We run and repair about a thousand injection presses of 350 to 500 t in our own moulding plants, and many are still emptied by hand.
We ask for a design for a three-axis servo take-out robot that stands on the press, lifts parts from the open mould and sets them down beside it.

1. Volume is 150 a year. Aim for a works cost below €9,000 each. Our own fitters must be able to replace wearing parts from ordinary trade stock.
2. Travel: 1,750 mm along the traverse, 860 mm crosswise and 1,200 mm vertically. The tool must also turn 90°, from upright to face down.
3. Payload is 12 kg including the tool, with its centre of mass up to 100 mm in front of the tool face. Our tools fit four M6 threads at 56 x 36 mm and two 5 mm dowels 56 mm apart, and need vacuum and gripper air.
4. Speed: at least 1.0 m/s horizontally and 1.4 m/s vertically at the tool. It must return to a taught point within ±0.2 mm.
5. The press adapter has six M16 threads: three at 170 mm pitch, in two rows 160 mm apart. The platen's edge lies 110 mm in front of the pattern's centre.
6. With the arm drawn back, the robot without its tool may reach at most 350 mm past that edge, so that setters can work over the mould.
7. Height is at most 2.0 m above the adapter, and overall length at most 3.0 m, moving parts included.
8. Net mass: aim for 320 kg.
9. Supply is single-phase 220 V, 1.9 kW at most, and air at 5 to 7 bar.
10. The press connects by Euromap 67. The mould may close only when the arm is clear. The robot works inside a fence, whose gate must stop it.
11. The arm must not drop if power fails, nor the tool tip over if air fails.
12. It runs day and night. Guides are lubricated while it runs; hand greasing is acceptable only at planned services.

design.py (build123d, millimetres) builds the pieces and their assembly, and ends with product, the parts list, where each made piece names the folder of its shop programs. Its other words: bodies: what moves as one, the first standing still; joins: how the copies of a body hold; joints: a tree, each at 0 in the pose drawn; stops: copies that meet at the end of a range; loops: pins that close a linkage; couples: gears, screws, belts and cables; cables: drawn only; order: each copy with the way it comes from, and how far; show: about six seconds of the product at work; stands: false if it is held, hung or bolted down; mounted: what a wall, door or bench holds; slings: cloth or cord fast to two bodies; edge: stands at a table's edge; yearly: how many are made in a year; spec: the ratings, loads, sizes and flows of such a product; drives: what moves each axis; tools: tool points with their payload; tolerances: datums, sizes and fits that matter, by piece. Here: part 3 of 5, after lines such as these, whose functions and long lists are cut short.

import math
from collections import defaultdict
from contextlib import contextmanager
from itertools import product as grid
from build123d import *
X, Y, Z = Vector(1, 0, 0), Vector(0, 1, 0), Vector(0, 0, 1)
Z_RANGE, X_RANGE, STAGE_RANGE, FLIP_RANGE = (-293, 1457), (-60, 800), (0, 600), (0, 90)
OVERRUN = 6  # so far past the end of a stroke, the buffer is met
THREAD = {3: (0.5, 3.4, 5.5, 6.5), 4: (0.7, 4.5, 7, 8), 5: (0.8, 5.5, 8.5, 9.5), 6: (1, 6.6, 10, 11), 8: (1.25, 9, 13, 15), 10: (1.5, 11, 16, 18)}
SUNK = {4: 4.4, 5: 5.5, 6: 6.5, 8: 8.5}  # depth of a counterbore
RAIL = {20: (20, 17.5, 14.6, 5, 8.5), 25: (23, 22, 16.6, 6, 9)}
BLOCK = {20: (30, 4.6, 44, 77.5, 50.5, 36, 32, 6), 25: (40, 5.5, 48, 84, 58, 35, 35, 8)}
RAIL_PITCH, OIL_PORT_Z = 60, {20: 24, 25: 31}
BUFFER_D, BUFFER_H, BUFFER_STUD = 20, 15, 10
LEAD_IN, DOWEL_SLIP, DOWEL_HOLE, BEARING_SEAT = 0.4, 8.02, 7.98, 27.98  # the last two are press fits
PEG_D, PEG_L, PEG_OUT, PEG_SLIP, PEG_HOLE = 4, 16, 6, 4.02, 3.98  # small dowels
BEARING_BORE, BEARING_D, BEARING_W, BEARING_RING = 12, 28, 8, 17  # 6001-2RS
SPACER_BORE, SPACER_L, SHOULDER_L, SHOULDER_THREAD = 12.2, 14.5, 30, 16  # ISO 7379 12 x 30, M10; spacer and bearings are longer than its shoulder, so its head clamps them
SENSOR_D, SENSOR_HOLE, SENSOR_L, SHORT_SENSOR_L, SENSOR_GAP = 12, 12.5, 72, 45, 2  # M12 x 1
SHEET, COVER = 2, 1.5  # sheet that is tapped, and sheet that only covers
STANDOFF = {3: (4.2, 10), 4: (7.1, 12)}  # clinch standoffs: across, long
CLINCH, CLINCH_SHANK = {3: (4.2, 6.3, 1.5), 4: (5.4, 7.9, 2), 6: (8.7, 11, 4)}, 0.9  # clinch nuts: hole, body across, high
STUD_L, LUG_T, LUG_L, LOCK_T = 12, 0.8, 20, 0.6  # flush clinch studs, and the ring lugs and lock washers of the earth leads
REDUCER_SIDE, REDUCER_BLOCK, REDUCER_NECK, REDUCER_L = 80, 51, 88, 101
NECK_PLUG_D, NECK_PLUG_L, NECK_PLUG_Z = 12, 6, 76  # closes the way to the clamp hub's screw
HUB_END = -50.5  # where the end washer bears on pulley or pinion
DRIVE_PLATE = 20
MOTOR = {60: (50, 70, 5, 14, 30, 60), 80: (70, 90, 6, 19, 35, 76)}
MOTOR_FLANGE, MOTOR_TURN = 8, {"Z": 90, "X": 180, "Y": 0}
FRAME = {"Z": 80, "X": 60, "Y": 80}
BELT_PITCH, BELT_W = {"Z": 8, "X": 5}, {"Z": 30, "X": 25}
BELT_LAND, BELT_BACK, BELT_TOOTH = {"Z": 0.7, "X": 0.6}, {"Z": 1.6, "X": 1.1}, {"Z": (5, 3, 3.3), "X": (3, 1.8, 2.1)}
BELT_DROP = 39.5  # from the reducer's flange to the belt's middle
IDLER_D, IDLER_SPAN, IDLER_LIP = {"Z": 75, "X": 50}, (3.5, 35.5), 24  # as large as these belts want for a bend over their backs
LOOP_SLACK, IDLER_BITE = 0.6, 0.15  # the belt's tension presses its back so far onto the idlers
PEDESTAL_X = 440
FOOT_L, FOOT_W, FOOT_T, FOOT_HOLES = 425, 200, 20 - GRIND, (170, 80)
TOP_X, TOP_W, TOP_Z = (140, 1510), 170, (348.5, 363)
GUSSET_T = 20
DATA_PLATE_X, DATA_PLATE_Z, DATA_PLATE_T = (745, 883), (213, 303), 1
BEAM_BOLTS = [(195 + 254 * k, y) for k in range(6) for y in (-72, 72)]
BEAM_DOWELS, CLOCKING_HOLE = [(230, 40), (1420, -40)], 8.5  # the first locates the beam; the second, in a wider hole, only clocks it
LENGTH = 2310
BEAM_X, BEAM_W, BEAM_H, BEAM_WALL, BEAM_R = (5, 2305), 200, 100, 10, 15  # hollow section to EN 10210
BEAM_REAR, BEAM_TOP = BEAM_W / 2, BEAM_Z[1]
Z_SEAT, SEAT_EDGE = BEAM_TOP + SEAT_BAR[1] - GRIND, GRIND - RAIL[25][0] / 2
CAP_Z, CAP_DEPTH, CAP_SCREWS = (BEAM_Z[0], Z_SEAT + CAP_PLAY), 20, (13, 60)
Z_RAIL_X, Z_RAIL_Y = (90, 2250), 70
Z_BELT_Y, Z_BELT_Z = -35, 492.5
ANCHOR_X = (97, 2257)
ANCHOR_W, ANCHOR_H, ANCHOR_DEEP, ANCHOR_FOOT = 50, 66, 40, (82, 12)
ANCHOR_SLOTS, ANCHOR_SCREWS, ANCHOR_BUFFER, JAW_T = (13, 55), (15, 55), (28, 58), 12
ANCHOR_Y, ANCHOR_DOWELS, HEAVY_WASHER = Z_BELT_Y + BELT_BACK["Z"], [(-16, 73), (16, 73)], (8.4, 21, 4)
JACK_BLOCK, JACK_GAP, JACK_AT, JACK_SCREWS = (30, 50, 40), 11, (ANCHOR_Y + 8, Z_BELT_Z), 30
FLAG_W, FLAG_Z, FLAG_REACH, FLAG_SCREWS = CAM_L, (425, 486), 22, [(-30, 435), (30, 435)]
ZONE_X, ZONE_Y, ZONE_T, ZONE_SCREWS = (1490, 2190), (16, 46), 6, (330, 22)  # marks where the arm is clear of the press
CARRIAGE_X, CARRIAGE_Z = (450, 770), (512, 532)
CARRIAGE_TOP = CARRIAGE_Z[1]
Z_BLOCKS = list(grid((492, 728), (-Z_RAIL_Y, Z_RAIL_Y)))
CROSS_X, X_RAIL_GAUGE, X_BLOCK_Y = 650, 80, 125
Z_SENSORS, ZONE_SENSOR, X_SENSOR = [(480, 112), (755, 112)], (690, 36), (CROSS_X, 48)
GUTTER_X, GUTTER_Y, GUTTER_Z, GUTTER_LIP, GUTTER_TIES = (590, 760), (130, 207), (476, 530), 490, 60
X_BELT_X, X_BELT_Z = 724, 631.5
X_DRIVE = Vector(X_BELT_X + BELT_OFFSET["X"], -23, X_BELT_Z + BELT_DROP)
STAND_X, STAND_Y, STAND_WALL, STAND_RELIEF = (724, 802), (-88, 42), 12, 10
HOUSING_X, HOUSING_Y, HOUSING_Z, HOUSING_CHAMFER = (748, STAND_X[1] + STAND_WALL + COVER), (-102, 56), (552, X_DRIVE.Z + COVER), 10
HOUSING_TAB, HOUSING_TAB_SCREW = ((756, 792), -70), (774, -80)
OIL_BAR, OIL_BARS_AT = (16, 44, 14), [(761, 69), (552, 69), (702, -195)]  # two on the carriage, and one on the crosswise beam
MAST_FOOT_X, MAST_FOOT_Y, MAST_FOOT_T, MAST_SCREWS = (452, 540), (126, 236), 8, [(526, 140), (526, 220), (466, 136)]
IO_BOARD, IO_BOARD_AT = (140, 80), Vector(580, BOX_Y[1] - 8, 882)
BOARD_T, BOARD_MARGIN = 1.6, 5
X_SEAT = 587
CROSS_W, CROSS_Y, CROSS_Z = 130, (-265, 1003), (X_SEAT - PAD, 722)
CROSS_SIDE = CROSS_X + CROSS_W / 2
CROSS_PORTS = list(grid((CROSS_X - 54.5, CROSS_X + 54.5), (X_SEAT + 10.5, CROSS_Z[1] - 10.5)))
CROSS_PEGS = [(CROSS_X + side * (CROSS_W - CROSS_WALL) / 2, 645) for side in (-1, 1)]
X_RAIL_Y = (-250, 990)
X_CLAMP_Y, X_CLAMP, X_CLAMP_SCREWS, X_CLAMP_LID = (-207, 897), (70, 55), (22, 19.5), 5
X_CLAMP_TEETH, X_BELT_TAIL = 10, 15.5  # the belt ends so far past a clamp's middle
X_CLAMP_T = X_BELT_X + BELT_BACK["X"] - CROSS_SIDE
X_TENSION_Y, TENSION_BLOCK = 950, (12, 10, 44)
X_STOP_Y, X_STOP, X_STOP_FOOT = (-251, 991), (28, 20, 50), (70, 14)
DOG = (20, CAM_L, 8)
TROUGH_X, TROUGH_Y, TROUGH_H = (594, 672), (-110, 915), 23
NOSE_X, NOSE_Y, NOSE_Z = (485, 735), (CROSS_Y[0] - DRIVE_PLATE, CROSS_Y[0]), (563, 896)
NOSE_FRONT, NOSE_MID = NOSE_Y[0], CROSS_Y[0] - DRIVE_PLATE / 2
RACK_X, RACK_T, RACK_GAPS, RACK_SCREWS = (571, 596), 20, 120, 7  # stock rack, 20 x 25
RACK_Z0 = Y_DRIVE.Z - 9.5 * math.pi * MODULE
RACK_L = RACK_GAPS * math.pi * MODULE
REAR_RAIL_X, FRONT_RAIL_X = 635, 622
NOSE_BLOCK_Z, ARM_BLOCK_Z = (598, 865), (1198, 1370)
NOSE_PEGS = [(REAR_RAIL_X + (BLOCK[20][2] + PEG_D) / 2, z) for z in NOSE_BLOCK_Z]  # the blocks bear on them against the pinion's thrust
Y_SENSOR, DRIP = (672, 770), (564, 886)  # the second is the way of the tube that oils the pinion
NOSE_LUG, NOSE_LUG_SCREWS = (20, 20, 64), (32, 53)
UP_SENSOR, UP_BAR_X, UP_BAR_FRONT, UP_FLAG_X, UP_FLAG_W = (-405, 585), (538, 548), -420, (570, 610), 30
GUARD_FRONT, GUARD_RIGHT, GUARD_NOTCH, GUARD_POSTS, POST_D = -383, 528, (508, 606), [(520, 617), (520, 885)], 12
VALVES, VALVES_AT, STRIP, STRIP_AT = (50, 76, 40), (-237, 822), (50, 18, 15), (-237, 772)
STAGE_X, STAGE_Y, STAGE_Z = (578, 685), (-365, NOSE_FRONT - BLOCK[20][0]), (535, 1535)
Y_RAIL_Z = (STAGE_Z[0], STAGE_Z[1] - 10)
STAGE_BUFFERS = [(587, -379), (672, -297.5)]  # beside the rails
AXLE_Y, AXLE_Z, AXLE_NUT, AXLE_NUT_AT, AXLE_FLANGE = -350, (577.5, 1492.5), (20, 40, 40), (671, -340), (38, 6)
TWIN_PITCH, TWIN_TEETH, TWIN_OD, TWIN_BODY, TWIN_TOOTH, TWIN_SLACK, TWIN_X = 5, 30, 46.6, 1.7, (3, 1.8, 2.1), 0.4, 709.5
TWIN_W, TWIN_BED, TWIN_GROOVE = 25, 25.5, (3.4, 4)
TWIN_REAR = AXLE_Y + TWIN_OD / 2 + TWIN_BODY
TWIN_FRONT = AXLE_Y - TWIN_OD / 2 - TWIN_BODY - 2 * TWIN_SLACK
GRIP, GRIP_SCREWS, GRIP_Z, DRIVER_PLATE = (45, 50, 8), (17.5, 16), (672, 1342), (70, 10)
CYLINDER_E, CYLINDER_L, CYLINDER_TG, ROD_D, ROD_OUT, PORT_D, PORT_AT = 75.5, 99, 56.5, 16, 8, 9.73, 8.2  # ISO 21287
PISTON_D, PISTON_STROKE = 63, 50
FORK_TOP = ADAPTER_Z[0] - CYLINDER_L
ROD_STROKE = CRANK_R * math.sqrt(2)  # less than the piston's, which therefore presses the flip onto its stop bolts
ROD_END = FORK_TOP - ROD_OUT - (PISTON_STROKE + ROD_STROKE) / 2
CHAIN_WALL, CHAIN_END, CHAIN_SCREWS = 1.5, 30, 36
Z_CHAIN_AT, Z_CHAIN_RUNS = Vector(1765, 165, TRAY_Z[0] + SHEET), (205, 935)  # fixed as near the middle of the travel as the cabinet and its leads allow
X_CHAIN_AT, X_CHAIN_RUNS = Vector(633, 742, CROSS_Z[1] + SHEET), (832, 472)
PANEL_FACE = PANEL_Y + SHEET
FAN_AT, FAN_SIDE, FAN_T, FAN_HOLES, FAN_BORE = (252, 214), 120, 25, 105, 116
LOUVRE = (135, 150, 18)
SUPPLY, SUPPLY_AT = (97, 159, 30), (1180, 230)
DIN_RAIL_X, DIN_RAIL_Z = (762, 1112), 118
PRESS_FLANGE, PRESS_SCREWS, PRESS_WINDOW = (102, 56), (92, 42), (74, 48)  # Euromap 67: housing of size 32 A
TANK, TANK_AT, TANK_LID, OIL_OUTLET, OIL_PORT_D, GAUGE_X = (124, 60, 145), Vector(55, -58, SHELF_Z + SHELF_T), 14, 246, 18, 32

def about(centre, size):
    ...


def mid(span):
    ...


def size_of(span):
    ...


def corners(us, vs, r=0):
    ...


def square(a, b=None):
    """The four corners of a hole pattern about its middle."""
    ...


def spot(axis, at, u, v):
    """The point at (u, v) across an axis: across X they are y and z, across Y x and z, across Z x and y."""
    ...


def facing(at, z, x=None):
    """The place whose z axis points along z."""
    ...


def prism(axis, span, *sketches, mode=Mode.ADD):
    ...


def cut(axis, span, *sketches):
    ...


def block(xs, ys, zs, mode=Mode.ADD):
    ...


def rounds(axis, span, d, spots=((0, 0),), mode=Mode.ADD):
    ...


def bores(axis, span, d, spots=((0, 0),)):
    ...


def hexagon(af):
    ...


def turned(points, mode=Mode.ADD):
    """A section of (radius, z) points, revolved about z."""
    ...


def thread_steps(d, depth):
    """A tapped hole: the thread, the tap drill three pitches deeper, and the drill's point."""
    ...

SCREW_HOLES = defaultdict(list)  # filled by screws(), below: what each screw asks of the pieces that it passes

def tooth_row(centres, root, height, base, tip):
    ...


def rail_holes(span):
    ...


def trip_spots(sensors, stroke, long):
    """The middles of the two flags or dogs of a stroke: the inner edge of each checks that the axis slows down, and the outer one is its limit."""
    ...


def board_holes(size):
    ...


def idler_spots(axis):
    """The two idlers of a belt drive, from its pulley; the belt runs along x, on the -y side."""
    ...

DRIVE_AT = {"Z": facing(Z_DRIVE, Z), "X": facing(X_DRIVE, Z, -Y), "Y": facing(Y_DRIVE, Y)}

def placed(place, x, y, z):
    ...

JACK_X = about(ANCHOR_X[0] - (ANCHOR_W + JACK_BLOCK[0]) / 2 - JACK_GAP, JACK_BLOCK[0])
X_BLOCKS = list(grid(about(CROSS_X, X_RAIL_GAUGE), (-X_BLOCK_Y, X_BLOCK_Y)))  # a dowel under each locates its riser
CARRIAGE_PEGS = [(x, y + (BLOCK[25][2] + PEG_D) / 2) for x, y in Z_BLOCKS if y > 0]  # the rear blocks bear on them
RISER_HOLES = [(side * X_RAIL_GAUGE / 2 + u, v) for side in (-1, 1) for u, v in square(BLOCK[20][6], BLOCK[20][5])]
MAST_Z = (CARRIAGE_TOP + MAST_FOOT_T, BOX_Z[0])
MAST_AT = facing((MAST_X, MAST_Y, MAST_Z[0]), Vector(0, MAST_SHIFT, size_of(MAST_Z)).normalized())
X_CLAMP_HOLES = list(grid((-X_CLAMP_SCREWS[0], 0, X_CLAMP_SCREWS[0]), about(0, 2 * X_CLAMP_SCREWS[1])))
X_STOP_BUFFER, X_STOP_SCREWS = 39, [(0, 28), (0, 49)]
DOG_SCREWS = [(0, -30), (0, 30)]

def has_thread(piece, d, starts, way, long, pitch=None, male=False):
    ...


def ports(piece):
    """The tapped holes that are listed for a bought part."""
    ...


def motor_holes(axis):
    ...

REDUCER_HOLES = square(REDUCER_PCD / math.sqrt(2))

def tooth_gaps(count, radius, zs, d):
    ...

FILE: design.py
def belt_loop(axis):
    """The bight of the same belt, from one idler round the pulley to the other; its teeth are left off"""
    (across, low), thick, r = idler_spots(axis)[1], BELT_LAND[axis] + BELT_BACK[axis], IDLER_D[axis] / 2
    with BuildPart() as loop:
        with BuildSketch(Plane.XY.offset(-BELT_DROP - BELT_W[axis] / 2)):
            with Locations((0, -LOOP_SLACK)):
                Circle(across - r)
                Rectangle(2 * (across - r), -low - LOOP_SLACK, align=(Align.CENTER, Align.MAX))
            with Locations((0, low)):
                Rectangle(2 * across, r - 1, align=(Align.CENTER, Align.MAX))
            with Locations(*idler_spots(axis)):
                Circle(r, mode=Mode.SUBTRACT)
            with BuildSketch(mode=Mode.SUBTRACT):
                with Locations((0, -LOOP_SLACK)):
                    Circle(across - r - thick)
                    Rectangle(2 * (across - r - thick), -low - LOOP_SLACK, align=(Align.CENTER, Align.MAX))
                with Locations((0, low)):
                    Rectangle(2 * across, r, align=(Align.CENTER, Align.MAX))
                with Locations(*idler_spots(axis)):
                    Circle(r + thick, mode=Mode.SUBTRACT)
        extrude(amount=BELT_W[axis])
    return loop.part


def make_doubling_pulley():
    """z = 0 is the wall that its axle stands on."""
    (low, high), r, seat, lip = about(TWIN_X - STAGE_X[1], TWIN_W + 1), TWIN_OD / 2, BEARING_SEAT / 2, IDLER_LIP / 2
    with BuildPart() as pulley:
        turned([(lip, low - 1.5), (r + 3, low - 1.5), (r + 3, low), (r, low), (r, high), (r + 3, high), (r + 3, high + 1.5), (seat, high + 1.5), (seat, SPACER_L), (lip, SPACER_L)])
        tooth_gaps(TWIN_TEETH, r - 0.6, (low, high), TWIN_TOOTH[0] + 0.2)
    return pulley.part


def make_doubling_belt():
    """Its teeth are drawn on the free runs only"""
    (base, tip, high), ends, xs = TWIN_TOOTH, about(mid(AXLE_Z), size_of(AXLE_Z) + TWIN_OD), about(TWIN_X, TWIN_W)
    inner = TWIN_FRONT + TWIN_BODY, TWIN_REAR - TWIN_BODY
    teeth = [z for k in range(-20, 200) if AXLE_Z[0] + 15 < (z := GRIP_Z[0] + TWIN_PITCH * (k + 0.5)) < AXLE_Z[1] - 15]
    rear, front = ([(y, z) for z, y in tooth_row(teeth, root, rise, base, tip)] for root, rise in ((inner[1], -high), (inner[0], high)))
    r, low, top = size_of(inner) / 2, ends[0] - TWIN_SLACK, ends[1] + TWIN_SLACK
    with BuildPart() as belt:
        prism(X, xs, corners((TWIN_FRONT, TWIN_REAR), (low - TWIN_BODY, top + TWIN_BODY), r + TWIN_BODY))
        cut(X, xs, [(inner[0], low, r), (inner[1], low, r), *rear, (inner[1], top, r), (inner[0], top, r), *front[::-1]])
    return belt.part


# ---------------------------------------------------------------- cable chains
def chain_place(sizes, runs, s, out=0):
    """The point s along a chain from its fixed end, so far outside its middle line, in its x and z."""
    high, _, r, _ = sizes
    turn = min(max((s - runs[0]) / r, 0), math.pi)
    return min(s - runs[0], 0) - max(s - runs[0] - math.pi * r, 0) + (r + out) * math.sin(turn), high / 2 + r - (r + out) * math.cos(turn)


def cheek_holes(sizes, runs, k):
    return [(CHAIN_END / 2 + u - runs[k], sizes[0] / 2 + 2 * sizes[2] * k) for u in (-7.5, 7.5)]


def chain_holes(runs, k):
    return [(CHAIN_END / 2 - runs[k], side * CHAIN_SCREWS / 2) for side in (-1, 1)]

def cable_chain(sizes, runs, cover):
    """Both runs point to -x; the fixed one lies on z = 0. Its links are drawn as one thin-walled piece"""
    (high, wide, r, pitch), t, h = sizes, CHAIN_WALL, sizes[0] / 2
    long = sum(runs) + math.pi * r
    count = round((long - 2 * CHAIN_END) / pitch)
    step = (long - 2 * CHAIN_END) / count
    seams = [CHAIN_END + step * k for k in range(count + 1)]
    at = lambda s, out: chain_place(sizes, runs, s, out)
    edge = lambda out, gap, deep: [at(0, out), *[p for s in seams for p in (at(s - gap, out), at(s, deep), at(s + gap, out))], at(long, out)]
    bar = lambda a, b, out, inward: [at(a, out), at(b, out), at(b, out + inward), at(a, out + inward)]
    with BuildPart() as chain:
        for side in (-1, 1):
            prism(Y, sorted((side * wide / 2, side * (wide / 2 - t))), edge(h, 0.8, 0.45 * h) + edge(-h, 0.1 * step, -0.3 * h)[::-1])
        bores(Y, about(0, wide), high / 5, [at(s + step / 2, 0) for s in seams[:-1]])  # the links' pivots
        prism(Y, about(0, wide - t), bar(0, CHAIN_END - 1, h, -t), bar(long - CHAIN_END + 1, long, h, -t),
              *[bar(s + step * (1 - cover) / 2, s + step * (1 + cover) / 2, h, -t) for s in seams[:-1]], *[bar(s + 0.25 * step, s + 0.75 * step, -h, t) for s in seams[:-1]])
        for k, zs in enumerate(((0, t), (high + 2 * r - t, high + 2 * r))):
            bores(Z, zs, THREAD[5][1], chain_holes(runs, k))
            bores(Y, about(0, wide), THREAD[4][1], cheek_holes(sizes, runs, k))
    return chain.part


# ---------------------------------------------------------------- air
CYLINDER_HOLES, PISTON_L, CYLINDER_CAP = square(CYLINDER_TG), 21, 14
CYLINDER_PORTS = [(0, CYLINDER_E / 2, z) for z in (PORT_AT, CYLINDER_L - PORT_AT)]
REED_SWITCHES = [(-CYLINDER_E / 2, y, z) for y, z in ((-7, 22), (7, 70))]
has_thread("Cylinder body", PORT_D, CYLINDER_PORTS, -Y, 8, 0.907)  # G1/8
has_thread("Cylinder body", 3, REED_SWITCHES, X, 6)
has_thread("Cylinder rod", 10, [(0, 0, ROD_END - FORK_TOP)], Z, 16)


def make_cylinder_body():
    """Its rod leaves at z = 0."""
    with BuildPart() as body:
        prism(Z, (0, CYLINDER_L), corners(about(0, CYLINDER_E), about(0, CYLINDER_E), 4))
        cut(Z, (0, CYLINDER_L), *[corners(about(u, 5), about(-CYLINDER_E / 2, 6)) for u in (-11, 11)], *[corners(about(CYLINDER_E / 2, 6), about(v, 5)) for v in (-11, 11)])
        bores(Z, (0, CYLINDER_L), THREAD[6][1], CYLINDER_HOLES)
        bores(Z, (0, CYLINDER_CAP), ROD_D + 0.1)
        bores(Z, (CYLINDER_CAP, CYLINDER_L - CYLINDER_CAP), PISTON_D + 0.1)
        bores(Z, (PORT_AT, CYLINDER_L - PORT_AT), 3, [(0, 22)])
        for _, y, z in CYLINDER_PORTS:
            bores(Y, (19, y), 4, [(0, z)])
        ports("Cylinder body")
    return body.part


def make_cylinder_rod():
    piston = CYLINDER_CAP + (PISTON_STROKE - ROD_STROKE) / 2
    with BuildPart() as rod:
        rounds(Z, (ROD_END - FORK_TOP, piston), ROD_D)
        rounds(Z, (piston, piston + PISTON_L), PISTON_D)
        ports("Cylinder rod")
    return rod.part


def make_reed_switch():
    with BuildPart() as switch:
        prism(Z, (0, 5), corners(about(0, 7), (-5, 23), 1))
        bores(Z, (0, 5), THREAD[3][1])
    return switch.part


PILOT_PORTS = (10, 25)  # of a throttle: a tap on its own line, and the pilot of its check valve
has_thread("Throttle", PORT_D, [(0, 0, 0)], -Z, 6, 0.907, True)


def make_throttle():
    """Banjo with a pilot check valve and a needle valve; its 6 mm push-in socket points to +x."""
    with BuildPart() as throttle:
        turned([(0, -6), (PORT_D / 2, -6), (PORT_D / 2, 0), (7, 0), (7, 32), (2.5, 32), (2.5, 36), (4.5, 36), (4.5, 40), (0, 40)])
        rounds(X, (0, 20), 12, [(0, 10)])
        rounds(X, (-14, 0), 9, grid([0], PILOT_PORTS))
        bores(X, (0, 20), 6, [(0, 10)])
        bores(X, (-14, -8), 4, grid([0], PILOT_PORTS))
        bores(Z, (-6, 10), 4)
    return throttle.part


FITTING_H = 19
has_thread("Push-in fitting", 5, [(0, 0, 0)], -Z, 4, male=True)


def make_push_in_fitting():
    with BuildPart() as fitting:
        turned([(1.2, -4), (2.5, -4), (2.5, 0), (5.5, 0), (5.5, FITTING_H - 2.5), (4, FITTING_H - 2.5), (4, FITTING_H - 1), (5.5, FITTING_H - 1), (5.5, FITTING_H), (3, FITTING_H), (3, 4), (1.2, 4)])
        prism(Z, (0, 4), hexagon(12))
        bores(Z, (-4, 4), 2.4)
    return fitting.part


VALVE_ROW = 53
VALVE_HOLES = [(0, side * (VALVES[1] / 2 - 5)) for side in (-1, 1)]


def make_valve_terminal():
    wide, long, high = VALVES
    with BuildPart() as terminal:
        block(about(0, wide), about(0, long), (0, 18))
        prism(Z, (18, high), *[corners(about(0, wide), about(13.5 * (k - 1.5), 12.5), 1) for k in range(4)])
        bores(Z, (0, 18), THREAD[4][1], VALVE_HOLES)
    return terminal.part


STRIP_HOLES, STRIP_EAR = [(x, 0) for x in about(0, STRIP[0] - 8)], 4


def make_terminal_strip():
    long, wide, high = STRIP
    with BuildPart() as strip:
        prism(Z, (0, STRIP_EAR), corners(about(0, long), about(0, wide), 2))
        block(about(0, long - 16), about(0, wide), (0, high))
        bores(Z, (high - 6, high), 2.5, grid([3.5 * (k - 3.5) for k in range(8)], about(0, 8)))
        bores(Z, (0, STRIP_EAR), THREAD[3][1], STRIP_HOLES)
    return strip.part


EJECTOR_HOLES = [(17 * (k - 1.5), 0) for k in range(4)]
has_thread("Ejector", 3, [(u, v, 0) for u, v in EJECTOR_HOLES], Z, 7)


def make_ejector():
    with BuildPart() as ejector:
        prism(Z, (0, 20), corners(about(0, 62), about(0, 18), 2))
        rounds(Z, (20, 32), 14, [(-20, 0)])  # silencer
        ports("Ejector")
    return ejector.part


INSTRUMENT_HOLES = [(-10, 0), (10, 0)]
for name in ("Vacuum switch", "Indicator"):
    has_thread(name, 3, [(u, v, 0) for u, v in INSTRUMENT_HOLES], Z, 7)


def make_vacuum_switch():
    with BuildPart() as switch:
        prism(Z, (0, 22), corners(about(0, 31), about(0, 31), 2))
        prism(Z, (0, 14), corners(about(0, 28), (15, 38), 2))
        cut(Z, (21, 22), corners(about(0, 22), (-3, 11), 1))  # display
        rounds(Z, (22, 23), 4.5, [(u, -9) for u in (-8, 0, 8)])
        rounds(Z, (-12, 0), 9.5)
        ports("Vacuum switch")
    return switch.part


def make_indicator():
    with BuildPart() as lamp:
        prism(Z, (0, 11), corners(about(0, 32), about(0, 32), 3))
        prism(Z, (11, 15), corners(about(0, 25), about(0, 25), 3))
        rounds(Z, (-12, 0), 9.5)
        ports("Indicator")
    return lamp.part


REGULATOR_HOLES = [(-15, 0), (15, 0)]
has_thread("Air regulator", 5, [(u, v, 0) for u, v in REGULATOR_HOLES], Z, 9)
for name in ("Air regulator", "Regulator knob"):
    has_thread(name, 24, [(0, 22, 32)], -Y, 8, 1.5, name == "Regulator knob")


def make_air_regulator():
    """Stands off the wall z = 0; the air comes in from -x, and the knob is toward +y."""
    with BuildPart() as regulator:
        block(about(0, 44), about(0, 30), (0, 10))
        prism(Z, (10, 54), corners(about(0, 52), about(0, 44), 4))
        prism(Z, (54, 68), corners(about(0, 32), about(0, 32), 3))  # pressure switch
        cut(Z, (67, 68), corners(about(0, 25), about(0, 25), 2))
        rounds(Y, (-32, -22), 34, [(0, 32)])  # filter bowl
        rounds(X, (-46, 46), 19, [(0, 32)])
        rounds(X, (-40, -28), 25, [(0, 32)])  # sleeve of the shut-off valve
        for xs in ((-46, -30), (30, 46)):
            bores(X, xs, 10, [(0, 32)])
        ports("Air regulator")
    return regulator.part


def make_regulator_knob():
    with BuildPart() as knob:
        rounds(Y, (14, 22), 24, [(0, 32)])
        rounds(Y, (22, 36), 46, [(0, 32)])
        rounds(Y, (36, 84), 38, [(0, 32)])
        bores(Y, (44, 84), 4, [(20 * math.cos(k * math.pi / 6), 32 + 20 * math.sin(k * math.pi / 6)) for k in range(12)])
    return knob.part


# ---------------------------------------------------------------- oil
HEAD_TOP, PUMP_SCREWS, FILLER_X = TANK[2] + TANK_LID, [(-45, 184), (5, 184)], -28


def make_oil_tank():
    with BuildPart() as tank:
        prism(Z, (0, TANK[2]), corners(about(0, TANK[0]), about(0, TANK[1]), 14))
        cut(Z, (3, TANK[2]), corners(about(0, TANK[0] - 6), about(0, TANK[1] - 6), 11))
    return tank.part


def make_pump_head():
    rear = TANK[1] / 2
    with BuildPart() as head:
        prism(Z, (TANK[2], HEAD_TOP), corners(about(0, TANK[0] + 8), (-rear - 3, rear), 6))
        block((-56, 16), (rear - 3, rear), (HEAD_TOP, HEAD_TOP + 34))
        rounds(Z, (20, TANK[2]), 24, [(FILLER_X, 0)])  # strainer
        rounds(Z, (10, TANK[2]), 20, [(GAUGE_X, 0)])  # pump
        bores(Y, (rear - 3, rear), THREAD[6][1], PUMP_SCREWS)
    return head.part


def make_filler_cap():
    with BuildPart() as cap:
        rounds(Z, (HEAD_TOP, HEAD_TOP + 16), 44, [(FILLER_X, -3)])
        bores(Z, (HEAD_TOP + 3, HEAD_TOP + 16), 4, [(FILLER_X + 23 * math.cos(k * math.pi / 8), 23 * math.sin(k * math.pi / 8) - 3) for k in range(16)])
    return cap.part


OIL_NOZZLE = 16


def make_oil_gauge():
    outlet = OIL_OUTLET - TANK_AT.Z
    with BuildPart() as gauge:
        rounds(Z, (HEAD_TOP, outlet + 30), 11, [(GAUGE_X, 0)])
        block(about(GAUGE_X, 16), about(0, 16), about(outlet, 18))
        rounds(X, (GAUGE_X, GAUGE_X + OIL_NOZZLE), 9, [(0, outlet)])
        rounds(Y, (-14, 14), 52, [(GAUGE_X, outlet + 50)])
        bores(Y, (-14, -12), 46, [(GAUGE_X, outlet + 50)])
    return gauge.part


OIL_BAR_HOLES, OIL_ROW, OIL_NOZZLES = [(0, -17), (0, 17)], (-9, 0, 9), (20, 18)  # the nozzles end so far to the side, and so high


def make_oil_distributor():
    with BuildPart() as bar:
        block(about(0, OIL_BAR[0]), about(0, OIL_BAR[1]), (0, OIL_BAR[2]))
        rounds(X, (0, OIL_NOZZLES[0]), 8, grid(OIL_ROW, [OIL_BAR[2] / 2]))
        rounds(Z, (0, OIL_NOZZLES[1]), 8, grid([0], OIL_ROW))
        bores(Z, (0, OIL_BAR[2]), THREAD[4][1], OIL_BAR_HOLES)
    return bar.part


ELBOW_MOUTH = (16, 0, 8.5)
for name in ("Oil elbow", "Grease nipple"):
    has_thread(name, 6, [(0, 0, 0)], -Z, 5.5, male=True)


def make_oil_elbow():
    """Its tube nut points to +x."""
    with BuildPart() as elbow:
        rounds(Z, (-5.5, 0), 6)
        prism(Z, (0, 14), corners(about(0, 11), about(0, 11), 1))
        prism(X, (5.5, ELBOW_MOUTH[0]), [(u, v + ELBOW_MOUTH[2]) for u, v in hexagon(9)])
    return elbow.part


NIPPLE_D = 6  # thread, major diameter
NIPPLE_DEEP = 5.5  # length of the thread
NIPPLE_AF = 9  # hexagon, across flats
NIPPLE_BODY = 12.5  # height of the hexagon
NIPPLE_ANGLE = 90  # the head's lean from the thread's axis
NIPPLE_Z = 8.0  # height at which the head's axis leaves the thread's
NIPPLE_OUT = 4.5  # along the head's axis to its foot
NIPPLE_HEAD = 6.5  # diameter of the head's bead, which the coupler grips


def make_grease_nipple():
    lean = math.radians(NIPPLE_ANGLE)
    along = (math.sin(lean), 0, math.cos(lean))
    with BuildPart() as nipple:
        Cylinder(NIPPLE_D / 2, NIPPLE_DEEP, align=(Align.CENTER, Align.CENTER, Align.MAX))
        chamfer(nipple.edges().group_by(Axis.Z)[0], 0.6)
        with BuildSketch():
            RegularPolygon(NIPPLE_AF / 2, 6, major_radius=False, rotation=30)  # a flat faces +x
        extrude(amount=NIPPLE_BODY)
        with BuildSketch(Plane(origin=(0, 0, NIPPLE_Z), x_dir=(along[2], 0, -along[0]), z_dir=(0, -1, 0))):  # half the head
            f = NIPPLE_OUT
            Polygon((0, 0), (3, 0), (3, f), (2.45, f + 1.4), (2.45, f + 2.8), (NIPPLE_HEAD / 2, f + 3.8), (NIPPLE_HEAD / 2, f + 4.9), (1.6, f + 7.5), (0, f + 7.5), align=None)
        revolve(axis=Axis((0, 0, NIPPLE_Z), along))
        with Locations(Plane(origin=(0, 0, NIPPLE_Z), x_dir=(along[2], 0, -along[0]), z_dir=along).offset(NIPPLE_OUT + 7.5)):
            Cylinder(1, 1, mode=Mode.SUBTRACT)
            with Locations((0, 0, -0.9)):
                Sphere(0.9)  # the ball that closes it
        with Locations((0, 0, -NIPPLE_DEEP)):
            Cylinder(1.25, NIPPLE_DEEP + NIPPLE_Z, align=(Align.CENTER, Align.CENTER, Align.MIN), mode=Mode.SUBTRACT)
    return nipple.part


# ---------------------------------------------------------------- switchgear
def tab_holes(size):
    return [(0, side * (size[1] / 2 + 5)) for side in (-1, 1)]


def tabbed_case(size, fins=0, plugs=0):
    """A unit that is screwed to the plate z = 0 by a tab at each end."""
    wide, high, deep = size
    with BuildPart() as case:
        prism(Z, (0, 2), corners(about(0, wide - 4), about(0, high + 20), 3))
        prism(Z, (0, deep), corners(about(0, wide), about(0, high), 2))
        for k in range(fins):
            block((wide / 2 - 10, wide / 2), about(0, high), about(10 + 8 * k, 5), Mode.SUBTRACT)
        for k in range(plugs):
            block(about(0, 16), about(high * ((k + 0.5) / plugs - 0.5), 0.7 * high / plugs), (deep, deep + PLUG_H))
        bores(Z, (0, 2), THREAD[4][1], tab_holes(size))
    return case.part


PLUG_H = 12
SUPPLY_HOLES = square(77, 117)
has_thread("Power supply", 3, [(u, v, 0) for u, v in SUPPLY_HOLES], Z, 5)


def make_power_supply():
    wide, high, deep = SUPPLY
    with BuildPart() as supply:
        block(about(0, wide), about(0, high), (0, deep))
        block((-40, 30), (high / 2 - 14, high / 2), (deep - 12, deep), Mode.SUBTRACT)  # terminals
        ports("Power supply")
    return supply.part


DIN_HOLES = [(side * (size_of(DIN_RAIL_X) / 2 - 9), 0) for side in (-1, 1)]


def make_din_rail():
    half = [(12.5, 1), (12.5, 7.5), (17.5, 7.5), (17.5, 6.5), (13.5, 6.5), (13.5, 0)]  # EN 60715, 35 x 7.5
    with BuildPart() as rail:
        prism(X, about(0, size_of(DIN_RAIL_X)), half + [(-u, v) for u, v in half[::-1]])
        bores(Z, (0, 1), THREAD[4][1], DIN_HOLES)
    return rail.part


def rail_unit(size, poles):
    """Clips on the lips of the DIN rail."""
    wide, high, deep = size
    half = [(0, 7.5), (17.5, 7.5), (17.5, 6.5), (16.7, 6.5), (16.7, 4), (high / 2, 4), (high / 2, 0.7 * deep), (0.27 * high, 0.7 * deep), (0.27 * high, deep), (0, deep)]
    with BuildPart() as unit:
        prism(X, about(0, wide), half[1:-1] + [(-u, v) for u, v in half[-2:0:-1]])
        bores(Z, (0.7 * deep - 5, 0.7 * deep), 5, grid([wide * ((k + 0.5) / poles - 0.5) for k in range(poles)], about(0, 0.77 * high)))
    return unit.part


FAN_SCREWS = square(FAN_HOLES)
has_thread("Louvre", 4, [(u, v, 0) for u, v in FAN_SCREWS], Z, 10)


def make_fan():
    with BuildPart() as fan:
        prism(Z, (0, FAN_T), corners(about(0, FAN_SIDE), about(0, FAN_SIDE), 6))
        bores(Z, (0, FAN_T), FAN_BORE)
        rounds(Z, (0, FAN_T), 42)
        for xs, ys in (((-2, 2), about(0, FAN_SIDE - 2)), (about(0, FAN_SIDE - 2), (-2, 2))):
            block(xs, ys, (0, 3))
        with PolarLocations(36, 7):
            with Locations((0, 0, 14)):
                Box(40, 24, 1.5, rotation=(35, 0, 0))
        bores(Z, (0, FAN_T), THREAD[4][1], FAN_SCREWS)
    return fan.part


def make_louvre():
    """Filter housing of the fan, with its slats sloping toward -y."""
    wide, high, deep = LOUVRE
    with BuildPart() as louvre:
        block(about(0, wide), about(0, high), (0, deep - 7))
        bores(Z, (0, deep - 7), FAN_BORE)
        prism(X, about(0, wide), *[[(y, deep - 8), (y + 3, deep - 8), (y - 7, deep), (y - 9, deep)] for y in [13 * k - 61 for k in range(11)]])
        ports("Louvre")
    return louvre.part


def grommet(d, wall):
    r = d / 2
    with BuildPart() as part:
        turned([(r - 2.5, -2), (r + 1, -2), (r + 1, 0), (r, 0), (r, wall), (r + 2, wall), (r + 2, wall + 3, 1), (r - 2.5, wall + 3, 1)])
    return part.part


has_thread("Cable gland", 20, [(0, 0, 0)], -Z, 10, 1.5, True)
has_thread("Gland nut", 20, [(0, 0, 0)], Z, 6, 1.5)


def make_cable_gland():
    with BuildPart() as gland:
        turned([(0, -10), (10, -10), (10, 0), (11.5, 0), (11.5, 24, 5), (0, 24)])
        for zs in ((0, 5), (10, 18)):
            prism(Z, zs, hexagon(24))
        bores(Z, (-10, 24), 10)
    return gland.part


has_thread("Stop button", 22, [(0, 0, 0)], -Z, 14, 1, True)
has_thread("Stop contacts", 22, [(0, 0, 0)], Z, 13, 1)


def make_stop_button():
    with BuildPart() as button:
        turned([(0, -14), (11, -14), (11, 0), (15, 0), (15, 10), (10, 10), (10, 18), (20, 18), (20, 30, 6), (0, 32)])
    return button.part


def make_stop_contacts():
    with BuildPart() as contacts:
        prism(Z, (0, 42), corners(about(0, 30), about(0, 40), 3))
        ports("Stop contacts")
    return contacts.part


PRESS_SOCKET_HOLES = square(*PRESS_SCREWS)


def make_press_socket():
    (long, wide), (insert_l, insert_w) = PRESS_FLANGE, PRESS_WINDOW
    with BuildPart() as socket:
        prism(Z, (0, 4), corners(about(0, long), about(0, wide), 4))
        prism(Z, (4, 28), corners(about(0, insert_l + 8), about(0, wide), 4))
        cut(Z, (10, 28), corners(about(0, insert_l), about(0, insert_w), 2))
        block(about(0, insert_l - 4), about(0, insert_w - 4), (-18, 0))
        bores(Z, (0, 4), THREAD[4][1], PRESS_SOCKET_HOLES)
    return socket.part


CLIP_SCREW = 14


def make_cover_clip():
    """Corner piece: one leg lies on z = 0 toward +y, the other on y = 0 toward -z."""
    with BuildPart() as clip:
        prism(X, about(0, 32), [(22, 0), (22, 5, 2), (-5, 5, 3), (-5, -22, 2), (0, -22), (0, 0)])
        bores(Z, (0, 5), THREAD[4][1], [(0, CLIP_SCREW)])
        bores(Y, (-5, 0), THREAD[4][1], [(0, -CLIP_SCREW)])
    return clip.part


# ================================================================ assembly, step by step
AT, BODIES, JOINS, ORDER = defaultdict(list), defaultdict(list), [], []
SCREWS, SHEETS = {}, {}  # the sizes in use, and the steps that fit each sheet with its clinch parts
BENCH = {"body": "frame", "steps": ORDER}


def way_in(way, travel, then=()):
    """From its place outward: one straight move, or several; belts and chains, which have no way, are threaded in."""
    if way is None:
        return {"in_place": "threaded"}
    return {"path": [list(move) for move in (way * travel, *then)]} if then else {"from": list(way), "travel": travel}


@contextmanager
def on(body):
    """What is put inside moves with this body."""
    before, BENCH["body"] = BENCH["body"], body
    yield
    BENCH["body"] = before


@contextmanager
def group(name, way, travel, *then):
    """What is put inside is built aside, and then goes in as one."""
    before, BENCH["steps"] = BENCH["steps"], []
    yield
    before += [{"group": name, "steps": BENCH["steps"]}, {"put": [f"@{name}"], **way_in(way, travel, then)}]
    BENCH["steps"] = before


def copy_of(piece, place, body=None):
    AT[piece].append(place)
    BODIES[body or BENCH["body"]].append(f"{piece}-{len(AT[piece])}")
    return f"{piece}-{len(AT[piece])}"


def step(names, way, travel, then=()):
    BENCH["steps"].append({"put": names, **way_in(way, travel, then)})
    return names


def put(piece, way, travel, *places, then=()):
    return step([copy_of(piece, place) for place in places or [Location()]], way, travel, then)


def put_unit(parts, way, travel, place):
    """The parts of one bought unit, each with its body."""
    return step([copy_of(piece, place, body) for piece, body in parts], way, travel)


def join(how, these, those):
    JOINS.extend([a, b, how] for a, b in grid(these, those))


def put_sheet(piece, way, travel):
    """A sheet whose clinch nuts and studs are pressed in before it is fitted."""
    with group(f"{piece.lower()}, clinched", way, travel):
        SHEETS[piece] = BENCH["steps"]
        return put(piece, way, travel)


def press_in(sheet, piece, way, places):
    names = [copy_of(piece, place) for place in places]
    SHEETS[sheet].append({"put": names, **way_in(way, 20)})
    join("press", names, [f"{sheet}-1"])


def studs(d, sheet, heads, way):
    SCREW_HOLES[sheet] += [(head, way, [(d / 2, 0), (d / 2, SHEET)]) for head in heads]
    press_in(sheet, f"Stud M{d}", -way, [facing(head, way) for head in heads])


def earth_stud(sheet, head, way, toward):
    """A stud of its own for an earth lead, on bare metal."""
    studs(5, sheet, [head], way)
    for piece, lift in (("Toothed washer", SHEET), ("Earth lug", SHEET + LOCK_T), ("Nut M5", SHEET + LOCK_T + LUG_T)):
        SHEETS[sheet].append({"put": [copy_of(piece, facing(head + way * lift, way, toward))], **way_in(way, 20)})


def screws(d, long, seats, way, grip, through=(), into=(), sunk=False, button=False, then=(), sheet=None, t=SHEET):
    """Screws that advance along way from seats on the work's face, and reach their thread after grip. All are set with thread-locking compound.
    The pieces in through get the clearance holes and counterbores, those in into the threads; a sheet, t thick, gets clinch nuts."""
    pitch, clear, _, wide = THREAD[d]
    seats, sink, name = [Vector(seat) for seat in seats], SUNK[d] if sunk else 0, f"{'Button screw' if button else 'Screw'} M{d}x{long}"
    SCREWS[name] = (d, long, button)
    passage = [(wide / 2, 0), (wide / 2, sink)] * sunk + [(clear / 2, sink), (clear / 2, grip)]
    for piece in through:
        SCREW_HOLES[piece] += [(seat, way, passage) for seat in seats]
    for piece in into:
        SCREW_HOLES[piece] += [(seat + way * grip, way, thread_steps(d, math.ceil(sink + long - grip + 1.5 * pitch))) for seat in seats]
    if sheet:
        SCREW_HOLES[sheet] += [(seat + way * grip, way, [(CLINCH[d][0] / 2, 0), (CLINCH[d][0] / 2, t)]) for seat in seats]
        press_in(sheet, f"Clinch nut M{d}", way, [facing(seat + way * (grip + t), way) for seat in seats])
    return put(name, -way, long + 10, *[facing(seat + way * sink, -way) for seat in seats], then=then)


def across(axis, at, points):
    return [spot(axis, at, u, v) for u, v in points]


def on_face(place, z, points):
    return [placed(place, u, v, z) for u, v in points]


def up_of(place):
    return place.z_axis.direction


def fit_rail(piece, size, span, place, carrier, seat=0):
    _, high, _, d, sunk = RAIL[size]
    put(piece, up_of(place), 40, place)
    screws(d, 30 if size == 25 else 16, on_face(place, high - sunk, [(u - mid(span), 0) for u in rail_holes(span)]), -up_of(place), high - sunk + seat, into=[carrier])


def fit_oiler(piece, size, place, mouth):
    """An elbow or a nipple in the port of a guide block, turned toward mouth."""
    out = place.x_axis.direction
    put(piece, out, 20, facing(placed(place, BLOCK[size][3] / 2, 0, OIL_PORT_Z[size]), out, mouth))


def fit_pegs(plate, seats, way):
    """Small dowels that are pressed in until they stand PEG_OUT proud."""
    join("press", put("Dowel 4x16", way, 20, *[facing(seat + way * (PEG_OUT - PEG_L), way) for seat in seats]), plate)


def block_holes(size, places, over):
    return [seat for place in places for seat in on_face(place, BLOCK[size][0] + over, square(*BLOCK[size][5:7]))]


def fit_switch(face, looks, wall, way, piece="Proximity switch", thick=DRIVE_PLATE):
    """A proximity switch between two nuts; it goes through its plate from the side way, where the plate's face is wall."""
    with group(f"switch {len(AT['Switch nut']) // 2 + 1}", way, 80):
        put(piece, way, 20, facing(face, -looks))
        put("Switch nut", way, 60, facing(wall, way))
    put("Switch nut", -way, 50, facing(Vector(wall) - way * thick, -way))


def fit_wheel(piece, body, place, spacer):
    """An idler or doubling pulley on two bearings and a shoulder screw."""
    up = up_of(place)
    with group(body, up, 30):
        with on(body):
            wheel = put(piece, up, 40, place)
        for k in (0, 1):
            rings = put_unit([("Bearing outer ring", body), ("Bearing inner ring", None)], up, 30, place * Pos(0, 0, SPACER_L + k * BEARING_W))
            join("press", rings[:1], wheel)
        put(spacer, -up, 30, place)
    put("Axle", up, 55, place * Pos(0, 0, SPACER_L + 2 * BEARING_W))


def fit_reducer(axis, plate):
    place = DRIVE_AT[axis]
    up, shaft = up_of(place), f"{axis} shaft"
    put_unit([(f"{axis} reducer housing", None), (f"{axis} reducer output", shaft), (f"{axis} reducer input", f"{axis} rotor")], up, 80, place)
    screws(6, 25, on_face(place, -DRIVE_PLATE, REDUCER_HOLES), up, DRIVE_PLATE, [plate], sunk=True)
    with on(shaft):
        put("Key", place.x_axis.direction, 8, place)


def fit_hub(axis, piece):
    place = DRIVE_AT[axis]
    with on(f"{axis} shaft"):
        put(piece, -up_of(place), 45, place)
        put("End washer", -up_of(place), 20, place * Pos(0, 0, HUB_END - 1.5))
        screws(6, 16, on_face(place, HUB_END - 1.5, [(0, 0)]), up_of(place), 2, button=True)


def fit_belt_drive(axis, plate):
    place = DRIVE_AT[axis]
    fit_reducer(axis, plate)
    fit_hub(axis, f"{axis} pulley")
    for k, (u, v) in enumerate(idler_spots(axis)):
        fit_wheel(f"{axis} idler", f"{axis} idler {k + 1}", place * Pos(u, v, -DRIVE_PLATE) * Rot(180, 0, 0), "Axle spacer")
    put(f"{axis} belt loop", None, 0, place)  # the belt is laid round the wheels on the bench, where they lie open


MOTOR_AT = {axis: place * Pos(0, 0, REDUCER_L) * Rot(0, 0, MOTOR_TURN[axis]) for axis, place in DRIVE_AT.items()}


def fit_motor(axis):
    place = MOTOR_AT[axis]
    put_unit([(f"{axis} motor", None), (f"{axis} motor rotor", f"{axis} rotor")], up_of(place), 45, place)
    join("clamp", [f"{axis} reducer input-1"], [f"{axis} motor rotor-1"])
    out = DRIVE_AT[axis].y_axis.direction
    join("press", put("Neck plug", out, 10, facing(placed(DRIVE_AT[axis], 0, MOTOR[FRAME[axis]][5] / 2, NECK_PLUG_Z), -out)), [f"{axis} reducer housing-1"])
    screws(MOTOR[FRAME[axis]][2], 20, on_face(place, MOTOR_FLANGE, motor_holes(axis)), -up_of(place), MOTOR_FLANGE)


def fit_case(piece, size, at):
    place = facing((at[0], PANEL_FACE, at[1]), Y)
    put(piece, Y, 200, place)
    screws(4, 8, on_face(place, 2, tab_holes(size)), -Y, 2, button=True, sheet="Mounting plate")


def bolt_chain(seats, way, holder, then):
    """The end link of a chain, bolted to a sheet from inside."""
    screws(5, 10, seats, way, CHAIN_WALL + SHEET, [holder], button=True, then=then)
    put("Nut M5", way, 20, *[facing(seat + way * (CHAIN_WALL + SHEET), way) for seat in seats])


def fit_board(piece, size, place, carrier):
    posts = put("Standoff M3", -up_of(place), 20, *[place * Pos(u, v, -STANDOFF[3][1]) for u, v in board_holes(size)])
    join("press", posts, carrier)
    put(piece, up_of(place), 30, place)
    screws(3, 6, on_face(place, BOARD_T, board_holes(size)), -up_of(place), BOARD_T, button=True)


# ---------------------------------------------------------------- pedestal and traverse beam
foot = put("Foot", Z, 30)
halves = put("Column half", -Y, 100, Pos(PEDESTAL_X, 0, FOOT_T)) + put("Column half", Y, 100, Pos(PEDESTAL_X, 0, FOOT_T) * Rot(0, 0, 180))
webs = put("Gusset", X, 100) + put("Heel gusset", -X, 100)
top_plate = put("Top plate", Z, 50)
join("weld", halves[:1], halves[1:])
join("weld", halves, foot + webs + top_plate)
join("weld", webs, top_plate)
join("weld", webs[:1], foot)
put("Data plate", -Y, 120)
screws(3, 6, across(Y, -GUSSET_T / 2 - DATA_PLATE_T, grid(about(mid(DATA_PLATE_X), size_of(DATA_PLATE_X) - 12), about(mid(DATA_PLATE_Z), size_of(DATA_PLATE_Z) - 12))), Y, DATA_PLATE_T, ["Data plate"], ["Gusset"], button=True)
join("press", put("Dowel 8x20", Z, 30, *[Pos(x, y, TOP_Z[0] + 1) for x, y in BEAM_DOWELS]), top_plate)
with group("traverse beam", Z, 50):
    beam = put("Traverse beam", Z, 50)
    join("weld", put("Rail seat", Z, 20, *[Pos(0, y, 0) for y in (-Z_RAIL_Y, Z_RAIL_Y)]) + put("Datum bar", Z, 20), beam)
screws(10, 25, across(Z, TOP_Z[0], BEAM_BOLTS), Z, size_of(TOP_Z), ["Top plate"], ["Traverse beam"])
for y in (-Z_RAIL_Y, Z_RAIL_Y):
    fit_rail("Z rail", 25, Z_RAIL_X, Pos(mid(Z_RAIL_X), y, Z_SEAT), "Traverse beam", Z_SEAT - BEAM_TOP)
FLAG_X, ZONE_TOP = trip_spots([x for x, _ in Z_SENSORS], Z_RANGE, FLAG_W), BEAM_TOP + ZONE_T  # each switch meets only its own flag
put("Switch flag", Y, 40, *[Pos(x, BEAM_REAR, 0) for x in FLAG_X])
screws(5, 10, [(x + u, BEAM_REAR + SHEET, z) for x in FLAG_X for u, z in FLAG_SCREWS], -Y, SHEET, into=["Traverse beam"], button=True)
put("Zone bar", Z, 40)
screws(4, 12, across(Z, ZONE_TOP, [(mid(ZONE_X) + ZONE_SCREWS[0] * k, ZONE_SCREWS[1]) for k in (-1, 0, 1)]), -Z, ZONE_T, ["Zone bar"], ["Traverse beam"], button=True)

# ---------------------------------------------------------------- carriage
OIL_BARS = [facing((*at, z), Z, way) for at, z, way in zip(OIL_BARS_AT, (CARRIAGE_TOP, CARRIAGE_TOP, CROSS_Z[1]), (X, -X, -X))]


def fit_oil_bar(place, plate):
    put("Oil distributor", Z, 40, place)
    screws(4, 20, on_face(place, OIL_BAR[2], OIL_BAR_HOLES), -Z, OIL_BAR[2], into=[plate])


with on("carriage"):
    z_blocks = [facing((x, y, Z_SEAT), Z, X if x > mid(CARRIAGE_X) else -X) for x, y in Z_BLOCKS]
    for places in (z_blocks[2:], z_blocks[:2]):
        put("Z block", -X, 800, *places)
    for place, mouth in zip(z_blocks, (Z, Z, -Y, Y)):
        fit_oiler("Oil elbow", 25, place, mouth)
    with group("carriage", Z, 80):
        plate = put("Carriage plate", Z, 30)
        join("press", put("Dowel 8x20", Z, 30, *[Pos(at) for at in across(Z, mid(CARRIAGE_Z), X_BLOCKS)]), plate)
        fit_pegs(plate, across(Z, CARRIAGE_Z[0], CARRIAGE_PEGS), -Z)
        fit_belt_drive("Z", "Carriage plate")
        for at, target in (*grid(Z_SENSORS, FLAG_Z[1:]), (ZONE_SENSOR, ZONE_TOP)):
            fit_switch((*at, target + SENSOR_GAP), -Z, (*at, CARRIAGE_TOP), Z)
        fit_switch((*X_SENSOR, CROSS_Z[0] - DOG[2] - SENSOR_GAP), Z, (*X_SENSOR, CARRIAGE_TOP), Z)
    screws(6, 20, block_holes(25, z_blocks, DRIVE_PLATE), -Z, DRIVE_PLATE, ["Carriage plate"], sunk=True)
    risers = [Pos(CROSS_X, y, CARRIAGE_TOP) for y in (-X_BLOCK_Y, X_BLOCK_Y)]
    put("Riser", Z, 40, *risers)
    for place in OIL_BARS[:2]:
        fit_oil_bar(place, "Carriage plate")
    put("Chain driver", Z, 40)
    screws(5, 12, across(Z, CARRIAGE_TOP + SHEET, grid([CARRIAGE_X[1] - 22], about(Z_CHAIN_AT.Y, 44))), -Z, SHEET, ["Chain driver"], ["Carriage plate"])
    put("Stand base", Z, 40)
    screws(6, 30, across(Z, CARRIAGE_TOP + DRIVE_PLATE, grid((733, 760), (-70, 24))), -Z, DRIVE_PLATE, ["Stand base"], ["Carriage plate"])
    fit_motor("Z")

# ---------------------------------------------------------------- traverse belt, end stops and caps
anchors = [Pos(x, ANCHOR_Y, BEAM_TOP) for x in ANCHOR_X]
join("press", put("Dowel 8x20", Z, 30, *[Pos(at) for at in on_face(anchors[1], -BEAM_WALL, ANCHOR_DOWELS)]), beam)
put("Belt anchor", Z, 70, *anchors)
seats = [seat for place in anchors for seat in on_face(place, ANCHOR_FOOT[1], grid(about(0, 2 * ANCHOR_SLOTS[0]), ANCHOR_SLOTS[1:]))]
put("Heavy washer", Z, 20, *map(Pos, seats))
screws(8, 25, [seat + Z * HEAVY_WASHER[2] for seat in seats], -Z, ANCHOR_FOOT[1] + HEAVY_WASHER[2], into=["Traverse beam"])
with group("belt jack", -X, 40):
    put("Jack block", Z, 20)
    screws(8, 55, [spot(X, JACK_X[0], *JACK_AT)], X, JACK_BLOCK[0], ["Jack block"])
    put("Nut M8", X, 30, facing(spot(X, JACK_X[1], *JACK_AT), X))
screws(8, 40, across(Z, BEAM_TOP + JACK_BLOCK[2], grid([mid(JACK_X)], about(JACK_AT[0], JACK_SCREWS))), -Z, JACK_BLOCK[2], ["Jack block"], ["Traverse beam"], sunk=True)
for place, way in zip(anchors, (X, -X)):
    put("Buffer", way, 20, place * facing(Vector(0, *ANCHOR_BUFFER) + way * (ANCHOR_W / 2), way))
Z_BELT_X = ANCHOR_X[0] - 3 * BELT_PITCH["Z"], ANCHOR_X[1] + 3 * BELT_PITCH["Z"]
put("Z belt", None, 0, Pos(Z_BELT_X[0], Z_BELT_Y, Z_BELT_Z))
put("Anchor jaw", -Y, 8, *anchors)
screws(6, 16, [placed(place, side * ANCHOR_SCREWS[0], -JAW_T, ANCHOR_SCREWS[1]) for place in anchors for side in (-1, 1)], Y, JAW_T, sunk=True)
for x, way in ((0, -X), (LENGTH, X)):
    place = Pos(x, 0, mid(CAP_Z)) * Rot(0, 0, 90 + 90 * way.X)
    put("End cap", way, 30, place)
    screws(5, 8, on_face(place, -size_of(CAP_Z) / 2 - COVER, grid(CAP_SCREWS[:1], about(0, 2 * CAP_SCREWS[1]))), Z, COVER, into=["Traverse beam"], button=True)

# ---------------------------------------------------------------- crosswise beam and nose
with on("cross"):
    with group("crosswise beam", Z, 250):
        cross_beam = put("Cross beam", Z, 150)
        fit_pegs(cross_beam, across(Y, CROSS_Y[0], CROSS_PEGS), -Y)
        for x in about(CROSS_X, X_RAIL_GAUGE):
            fit_rail("X rail", 20, X_RAIL_Y, facing((x, mid(X_RAIL_Y), X_SEAT), -Z, Y), "Cross beam")
        with on("carriage"):  # the blocks go on their rails first, and are screwed down where the rails put them
            x_blocks = [facing((x, y, X_SEAT), -Z, -Y if y > 0 else Y) for x, y in X_BLOCKS]
            for places in (x_blocks[1::2], x_blocks[::2]):
                put("X block", -Y, 450, *places)
            for place, mouth in zip(x_blocks, (X, -X, X, X)):
                fit_oiler("Oil elbow", 20, place, mouth)
        fit_oil_bar(OIL_BARS[2], "Cross beam")
        dogs = [facing((CROSS_X, y, CROSS_Z[0]), -Z) for y in trip_spots(X_SENSOR[1:] * 2, X_RANGE, DOG[1])]
        put("Switch dog", -Z, 30, *dogs)
        screws(4, 10, [seat for place in dogs for seat in on_face(place, DOG[2], DOG_SCREWS)], Z, DOG[2], into=["Cross beam"], sunk=True)
        put("Tension block", X, 20)
        screws(4, 20, across(X, CROSS_SIDE + TENSION_BLOCK[0], grid([X_TENSION_Y], about(X_BELT_Z, 28))), -X, TENSION_BLOCK[0], ["Tension block"], ["Cross beam"])
        put("Tail cover", Y, 100)
        screws(6, 12, across(Y, CROSS_Y[1] + SHEET, CROSS_PORTS[::2]), -Y, SHEET, ["Tail cover"], ["Cross beam"], button=True)
        put("Chain trough", Z, 40)
        screws(4, 8, across(Z, CROSS_Z[1] + SHEET, grid([X_CHAIN_AT.X], (TROUGH_Y[0] + 10, TROUGH_Y[1] - 140, TROUGH_Y[1] - 50))), -Z, SHEET, ["Chain trough"], ["Cross beam"], button=True)
    with on("carriage"):
        screws(5, 50, [seat for place in risers for seat in on_face(place, -DRIVE_PLATE, RISER_HOLES)], Z, DRIVE_PLATE, ["Carriage plate"])
        put("Cable gutter", Y, 90)
        screws(4, 8, across(Y, GUTTER_Y[1], grid(about(mid(GUTTER_X), 2 * GUTTER_TIES), [mid(CARRIAGE_Z)])), -Y, SHEET, ["Cable gutter"], ["Carriage plate"], button=True)
    for y, way in zip(X_STOP_Y, (Y, -Y)):
        place = facing((CROSS_X, y, CROSS_Z[0]), Z, X * way.Y)
        put("Stop block", -Z, 60, place)
        screws(8, 25, on_face(place, -X_STOP_FOOT[1], X_STOP_SCREWS), Z, X_STOP_FOOT[1], into=["Cross beam"])
        put("Buffer", way, 15, facing(placed(place, 0, X_STOP[1] / 2, -X_STOP_BUFFER), way))
    with group("nose", -Y, 100):
        plate = put("Nose plate", -Y, 30)
        fit_pegs(plate, across(Y, NOSE_FRONT, NOSE_PEGS), -Y)
        nose_blocks = [facing((REAR_RAIL_X, STAGE_Y[1], z), Y, out) for z, out in zip(NOSE_BLOCK_Z, (-Z, Z))]
        put("Y block", -Y, 40, *nose_blocks)
        screws(5, 20, block_holes(20, nose_blocks, DRIVE_PLATE), -Y, DRIVE_PLATE, ["Nose plate"], sunk=True)
        for place in nose_blocks:
            fit_oiler("Oil elbow", 20, place, Y)
        lugs = [facing((STAGE_BUFFERS[1][0], NOSE_FRONT, z + side * (BUFFER_H + OVERRUN)), -Y, X * side) for z, side in ((STAGE_Z[0], 1), (STAGE_Z[1] - STAGE_RANGE[1], -1))]
        put("Nose lug", -Y, 30, *lugs)
        screws(8, 30, [seat for place in lugs for seat in on_face(place, NOSE_LUG[1], grid([0], NOSE_LUG_SCREWS))], Y, NOSE_LUG[1], into=["Nose plate"], sunk=True)
        put("Switch bar", -Y, 20)
        screws(5, 25, across(Y, NOSE_Y[1], grid([mid(UP_BAR_X)], about(UP_SENSOR[1], 16))), -Y, DRIVE_PLATE, ["Nose plate"], ["Switch bar"], sunk=True)
        fit_switch(spot(X, UP_FLAG_X[0] - SENSOR_GAP, *UP_SENSOR), X, spot(X, UP_BAR_X[0], *UP_SENSOR), -X, "Arm-up switch", size_of(UP_BAR_X))
        fit_reducer("Y", "Nose plate")
        put("Guard post", -Y, 30, *[facing(at, -Y) for at in across(Y, NOSE_FRONT, GUARD_POSTS)])
        screws(5, 25, across(Y, NOSE_Y[1], GUARD_POSTS), -Y, DRIVE_PLATE, ["Nose plate"], sunk=True)
        fit_switch(spot(Y, STAGE_Y[1] + DOG[2] + SENSOR_GAP, *Y_SENSOR), -Y, spot(Y, NOSE_Y[1], *Y_SENSOR), Y)
    screws(8, 30, across(Y, NOSE_FRONT, CROSS_PORTS), Y, DRIVE_PLATE, ["Nose plate"], ["Cross beam"], sunk=True)
    fit_motor("Y")

# ---------------------------------------------------------------- crosswise drive
with on("carriage"):
    with group("crosswise drive", X, 120):
        put("Stand head", Z, 30)
        fit_belt_drive("X", "Stand head")
        put("Stand wall", X, 30)
        screws(6, 20, across(X, STAND_X[1] + STAND_WALL, grid(about(X_DRIVE.Y, 114), [X_DRIVE.Z - DRIVE_PLATE / 2])), -X, STAND_WALL, ["Stand wall"], ["Stand head"], sunk=True)
    screws(6, 20, across(X, STAND_X[1] + STAND_WALL, grid(about(X_DRIVE.Y, 90), [CARRIAGE_TOP + DRIVE_PLATE / 2])), -X, STAND_WALL, ["Stand wall"], ["Stand base"], sunk=True)
with on("cross"):
    clamps = [facing((CROSS_SIDE, y, X_BELT_Z), X, way) for y, way in zip(X_CLAMP_Y, (Y, -Y))]
    X_BELT_Y = X_CLAMP_Y[0] - X_BELT_TAIL, X_CLAMP_Y[1] + X_BELT_TAIL
    put("Belt clamp", X, 30, *clamps)
    put("X belt", None, 0, facing((X_BELT_X, X_BELT_Y[0], X_BELT_Z), -Z, Y))
    put("Clamp lid", X, 30, *[place * Pos(0, 0, X_CLAMP_T) for place in clamps])
    screws(5, 25, [seat for place in clamps for seat in on_face(place, X_CLAMP_T + X_CLAMP_LID, X_CLAMP_HOLES)], -X, X_CLAMP_T + X_CLAMP_LID, into=["Cross beam"])
    screws(5, 50, [(CROSS_SIDE + X_CLAMP_T / 2, NOSE_FRONT, X_BELT_Z)], Y, DRIVE_PLATE, ["Nose plate"])
    screws(5, 30, [(CROSS_SIDE + X_CLAMP_T / 2, X_TENSION_Y + TENSION_BLOCK[1] / 2, X_BELT_Z)], -Y, TENSION_BLOCK[1], ["Tension block"])
with on("carriage"):
    fit_motor("X")
    put("Drive housing", X, 90)
    screws(4, 8, across(X, HOUSING_X[1], grid(about(X_DRIVE.Y, 114), [HOUSING_Z[0] + 10])), -X, COVER, ["Drive housing"], ["Stand wall"], button=True)
    screws(4, 8, [(*HOUSING_TAB_SCREW, HOUSING_Z[1])], -Z, COVER, ["Drive housing"], ["Stand head"], button=True)

    # ------------------------------------------------------------ raised box
    with group("raised box", Y, 900):
        mast_foot, mast, box_body = put("Mast foot", Z, 20), put("Mast", Z, 50, MAST_AT), put_sheet("Box body", Z, 50)
        box_back, horn = put("Box back", Y, 80), put("Chain horn", Y, 50)
        join("weld", mast, mast_foot + box_body)
        join("weld", box_back, box_body + horn)
        fit_board("IO board", IO_BOARD, facing(IO_BOARD_AT, -Y), box_back)
    for at, out in zip(MAST_SCREWS, (Y, Y, -X)):
        screws(8, 20, [(*at, MAST_Z[0])], -Z, MAST_FOOT_T, ["Mast foot"], ["Carriage plate"], then=[out * 300])

# ---------------------------------------------------------------- telescopic arm
with on("stage"):
    with group("first stage", Z, 400):
        put("First stage", Z, 30)
        fit_rail("Y rail", 20, Y_RAIL_Z, facing((REAR_RAIL_X, STAGE_Y[1], mid(Y_RAIL_Z)), Y, Z), "First stage")
        fit_rail("Y rail", 20, Y_RAIL_Z, facing((FRONT_RAIL_X, STAGE_Y[0], mid(Y_RAIL_Z)), -Y, Z), "First stage")
        put("Rack", Y, 30)
        screws(6, 30, across(Y, STAGE_Y[1] + RACK_T, [(RACK_X[1] - 8, RACK_Z0 + RACK_L / 2 + 115 * (k - RACK_SCREWS // 2)) for k in range(RACK_SCREWS)]), -Y, RACK_T, ["Rack"], ["First stage"])
        dogs = [facing((Y_SENSOR[0], STAGE_Y[1], z), Y) for z in trip_spots(Y_SENSOR[1:] * 2, STAGE_RANGE, DOG[1])]
        put("Switch dog", Y, 30, *dogs)
        screws(4, 10, [seat for place in dogs for seat in on_face(place, DOG[2], DOG_SCREWS)], -Y, DOG[2], into=["First stage"], sunk=True)
        for z, way, body in zip(AXLE_Z, (-Z, Z), ("lower pulley", "upper pulley")):
            put("Axle nut", way, 80, facing((*AXLE_NUT_AT, z), way, X * way.Z))
            fit_wheel("Doubling pulley", body, facing((STAGE_X[1], AXLE_Y, z), X), "Axle stand")
fit_hub("Y", "Pinion")
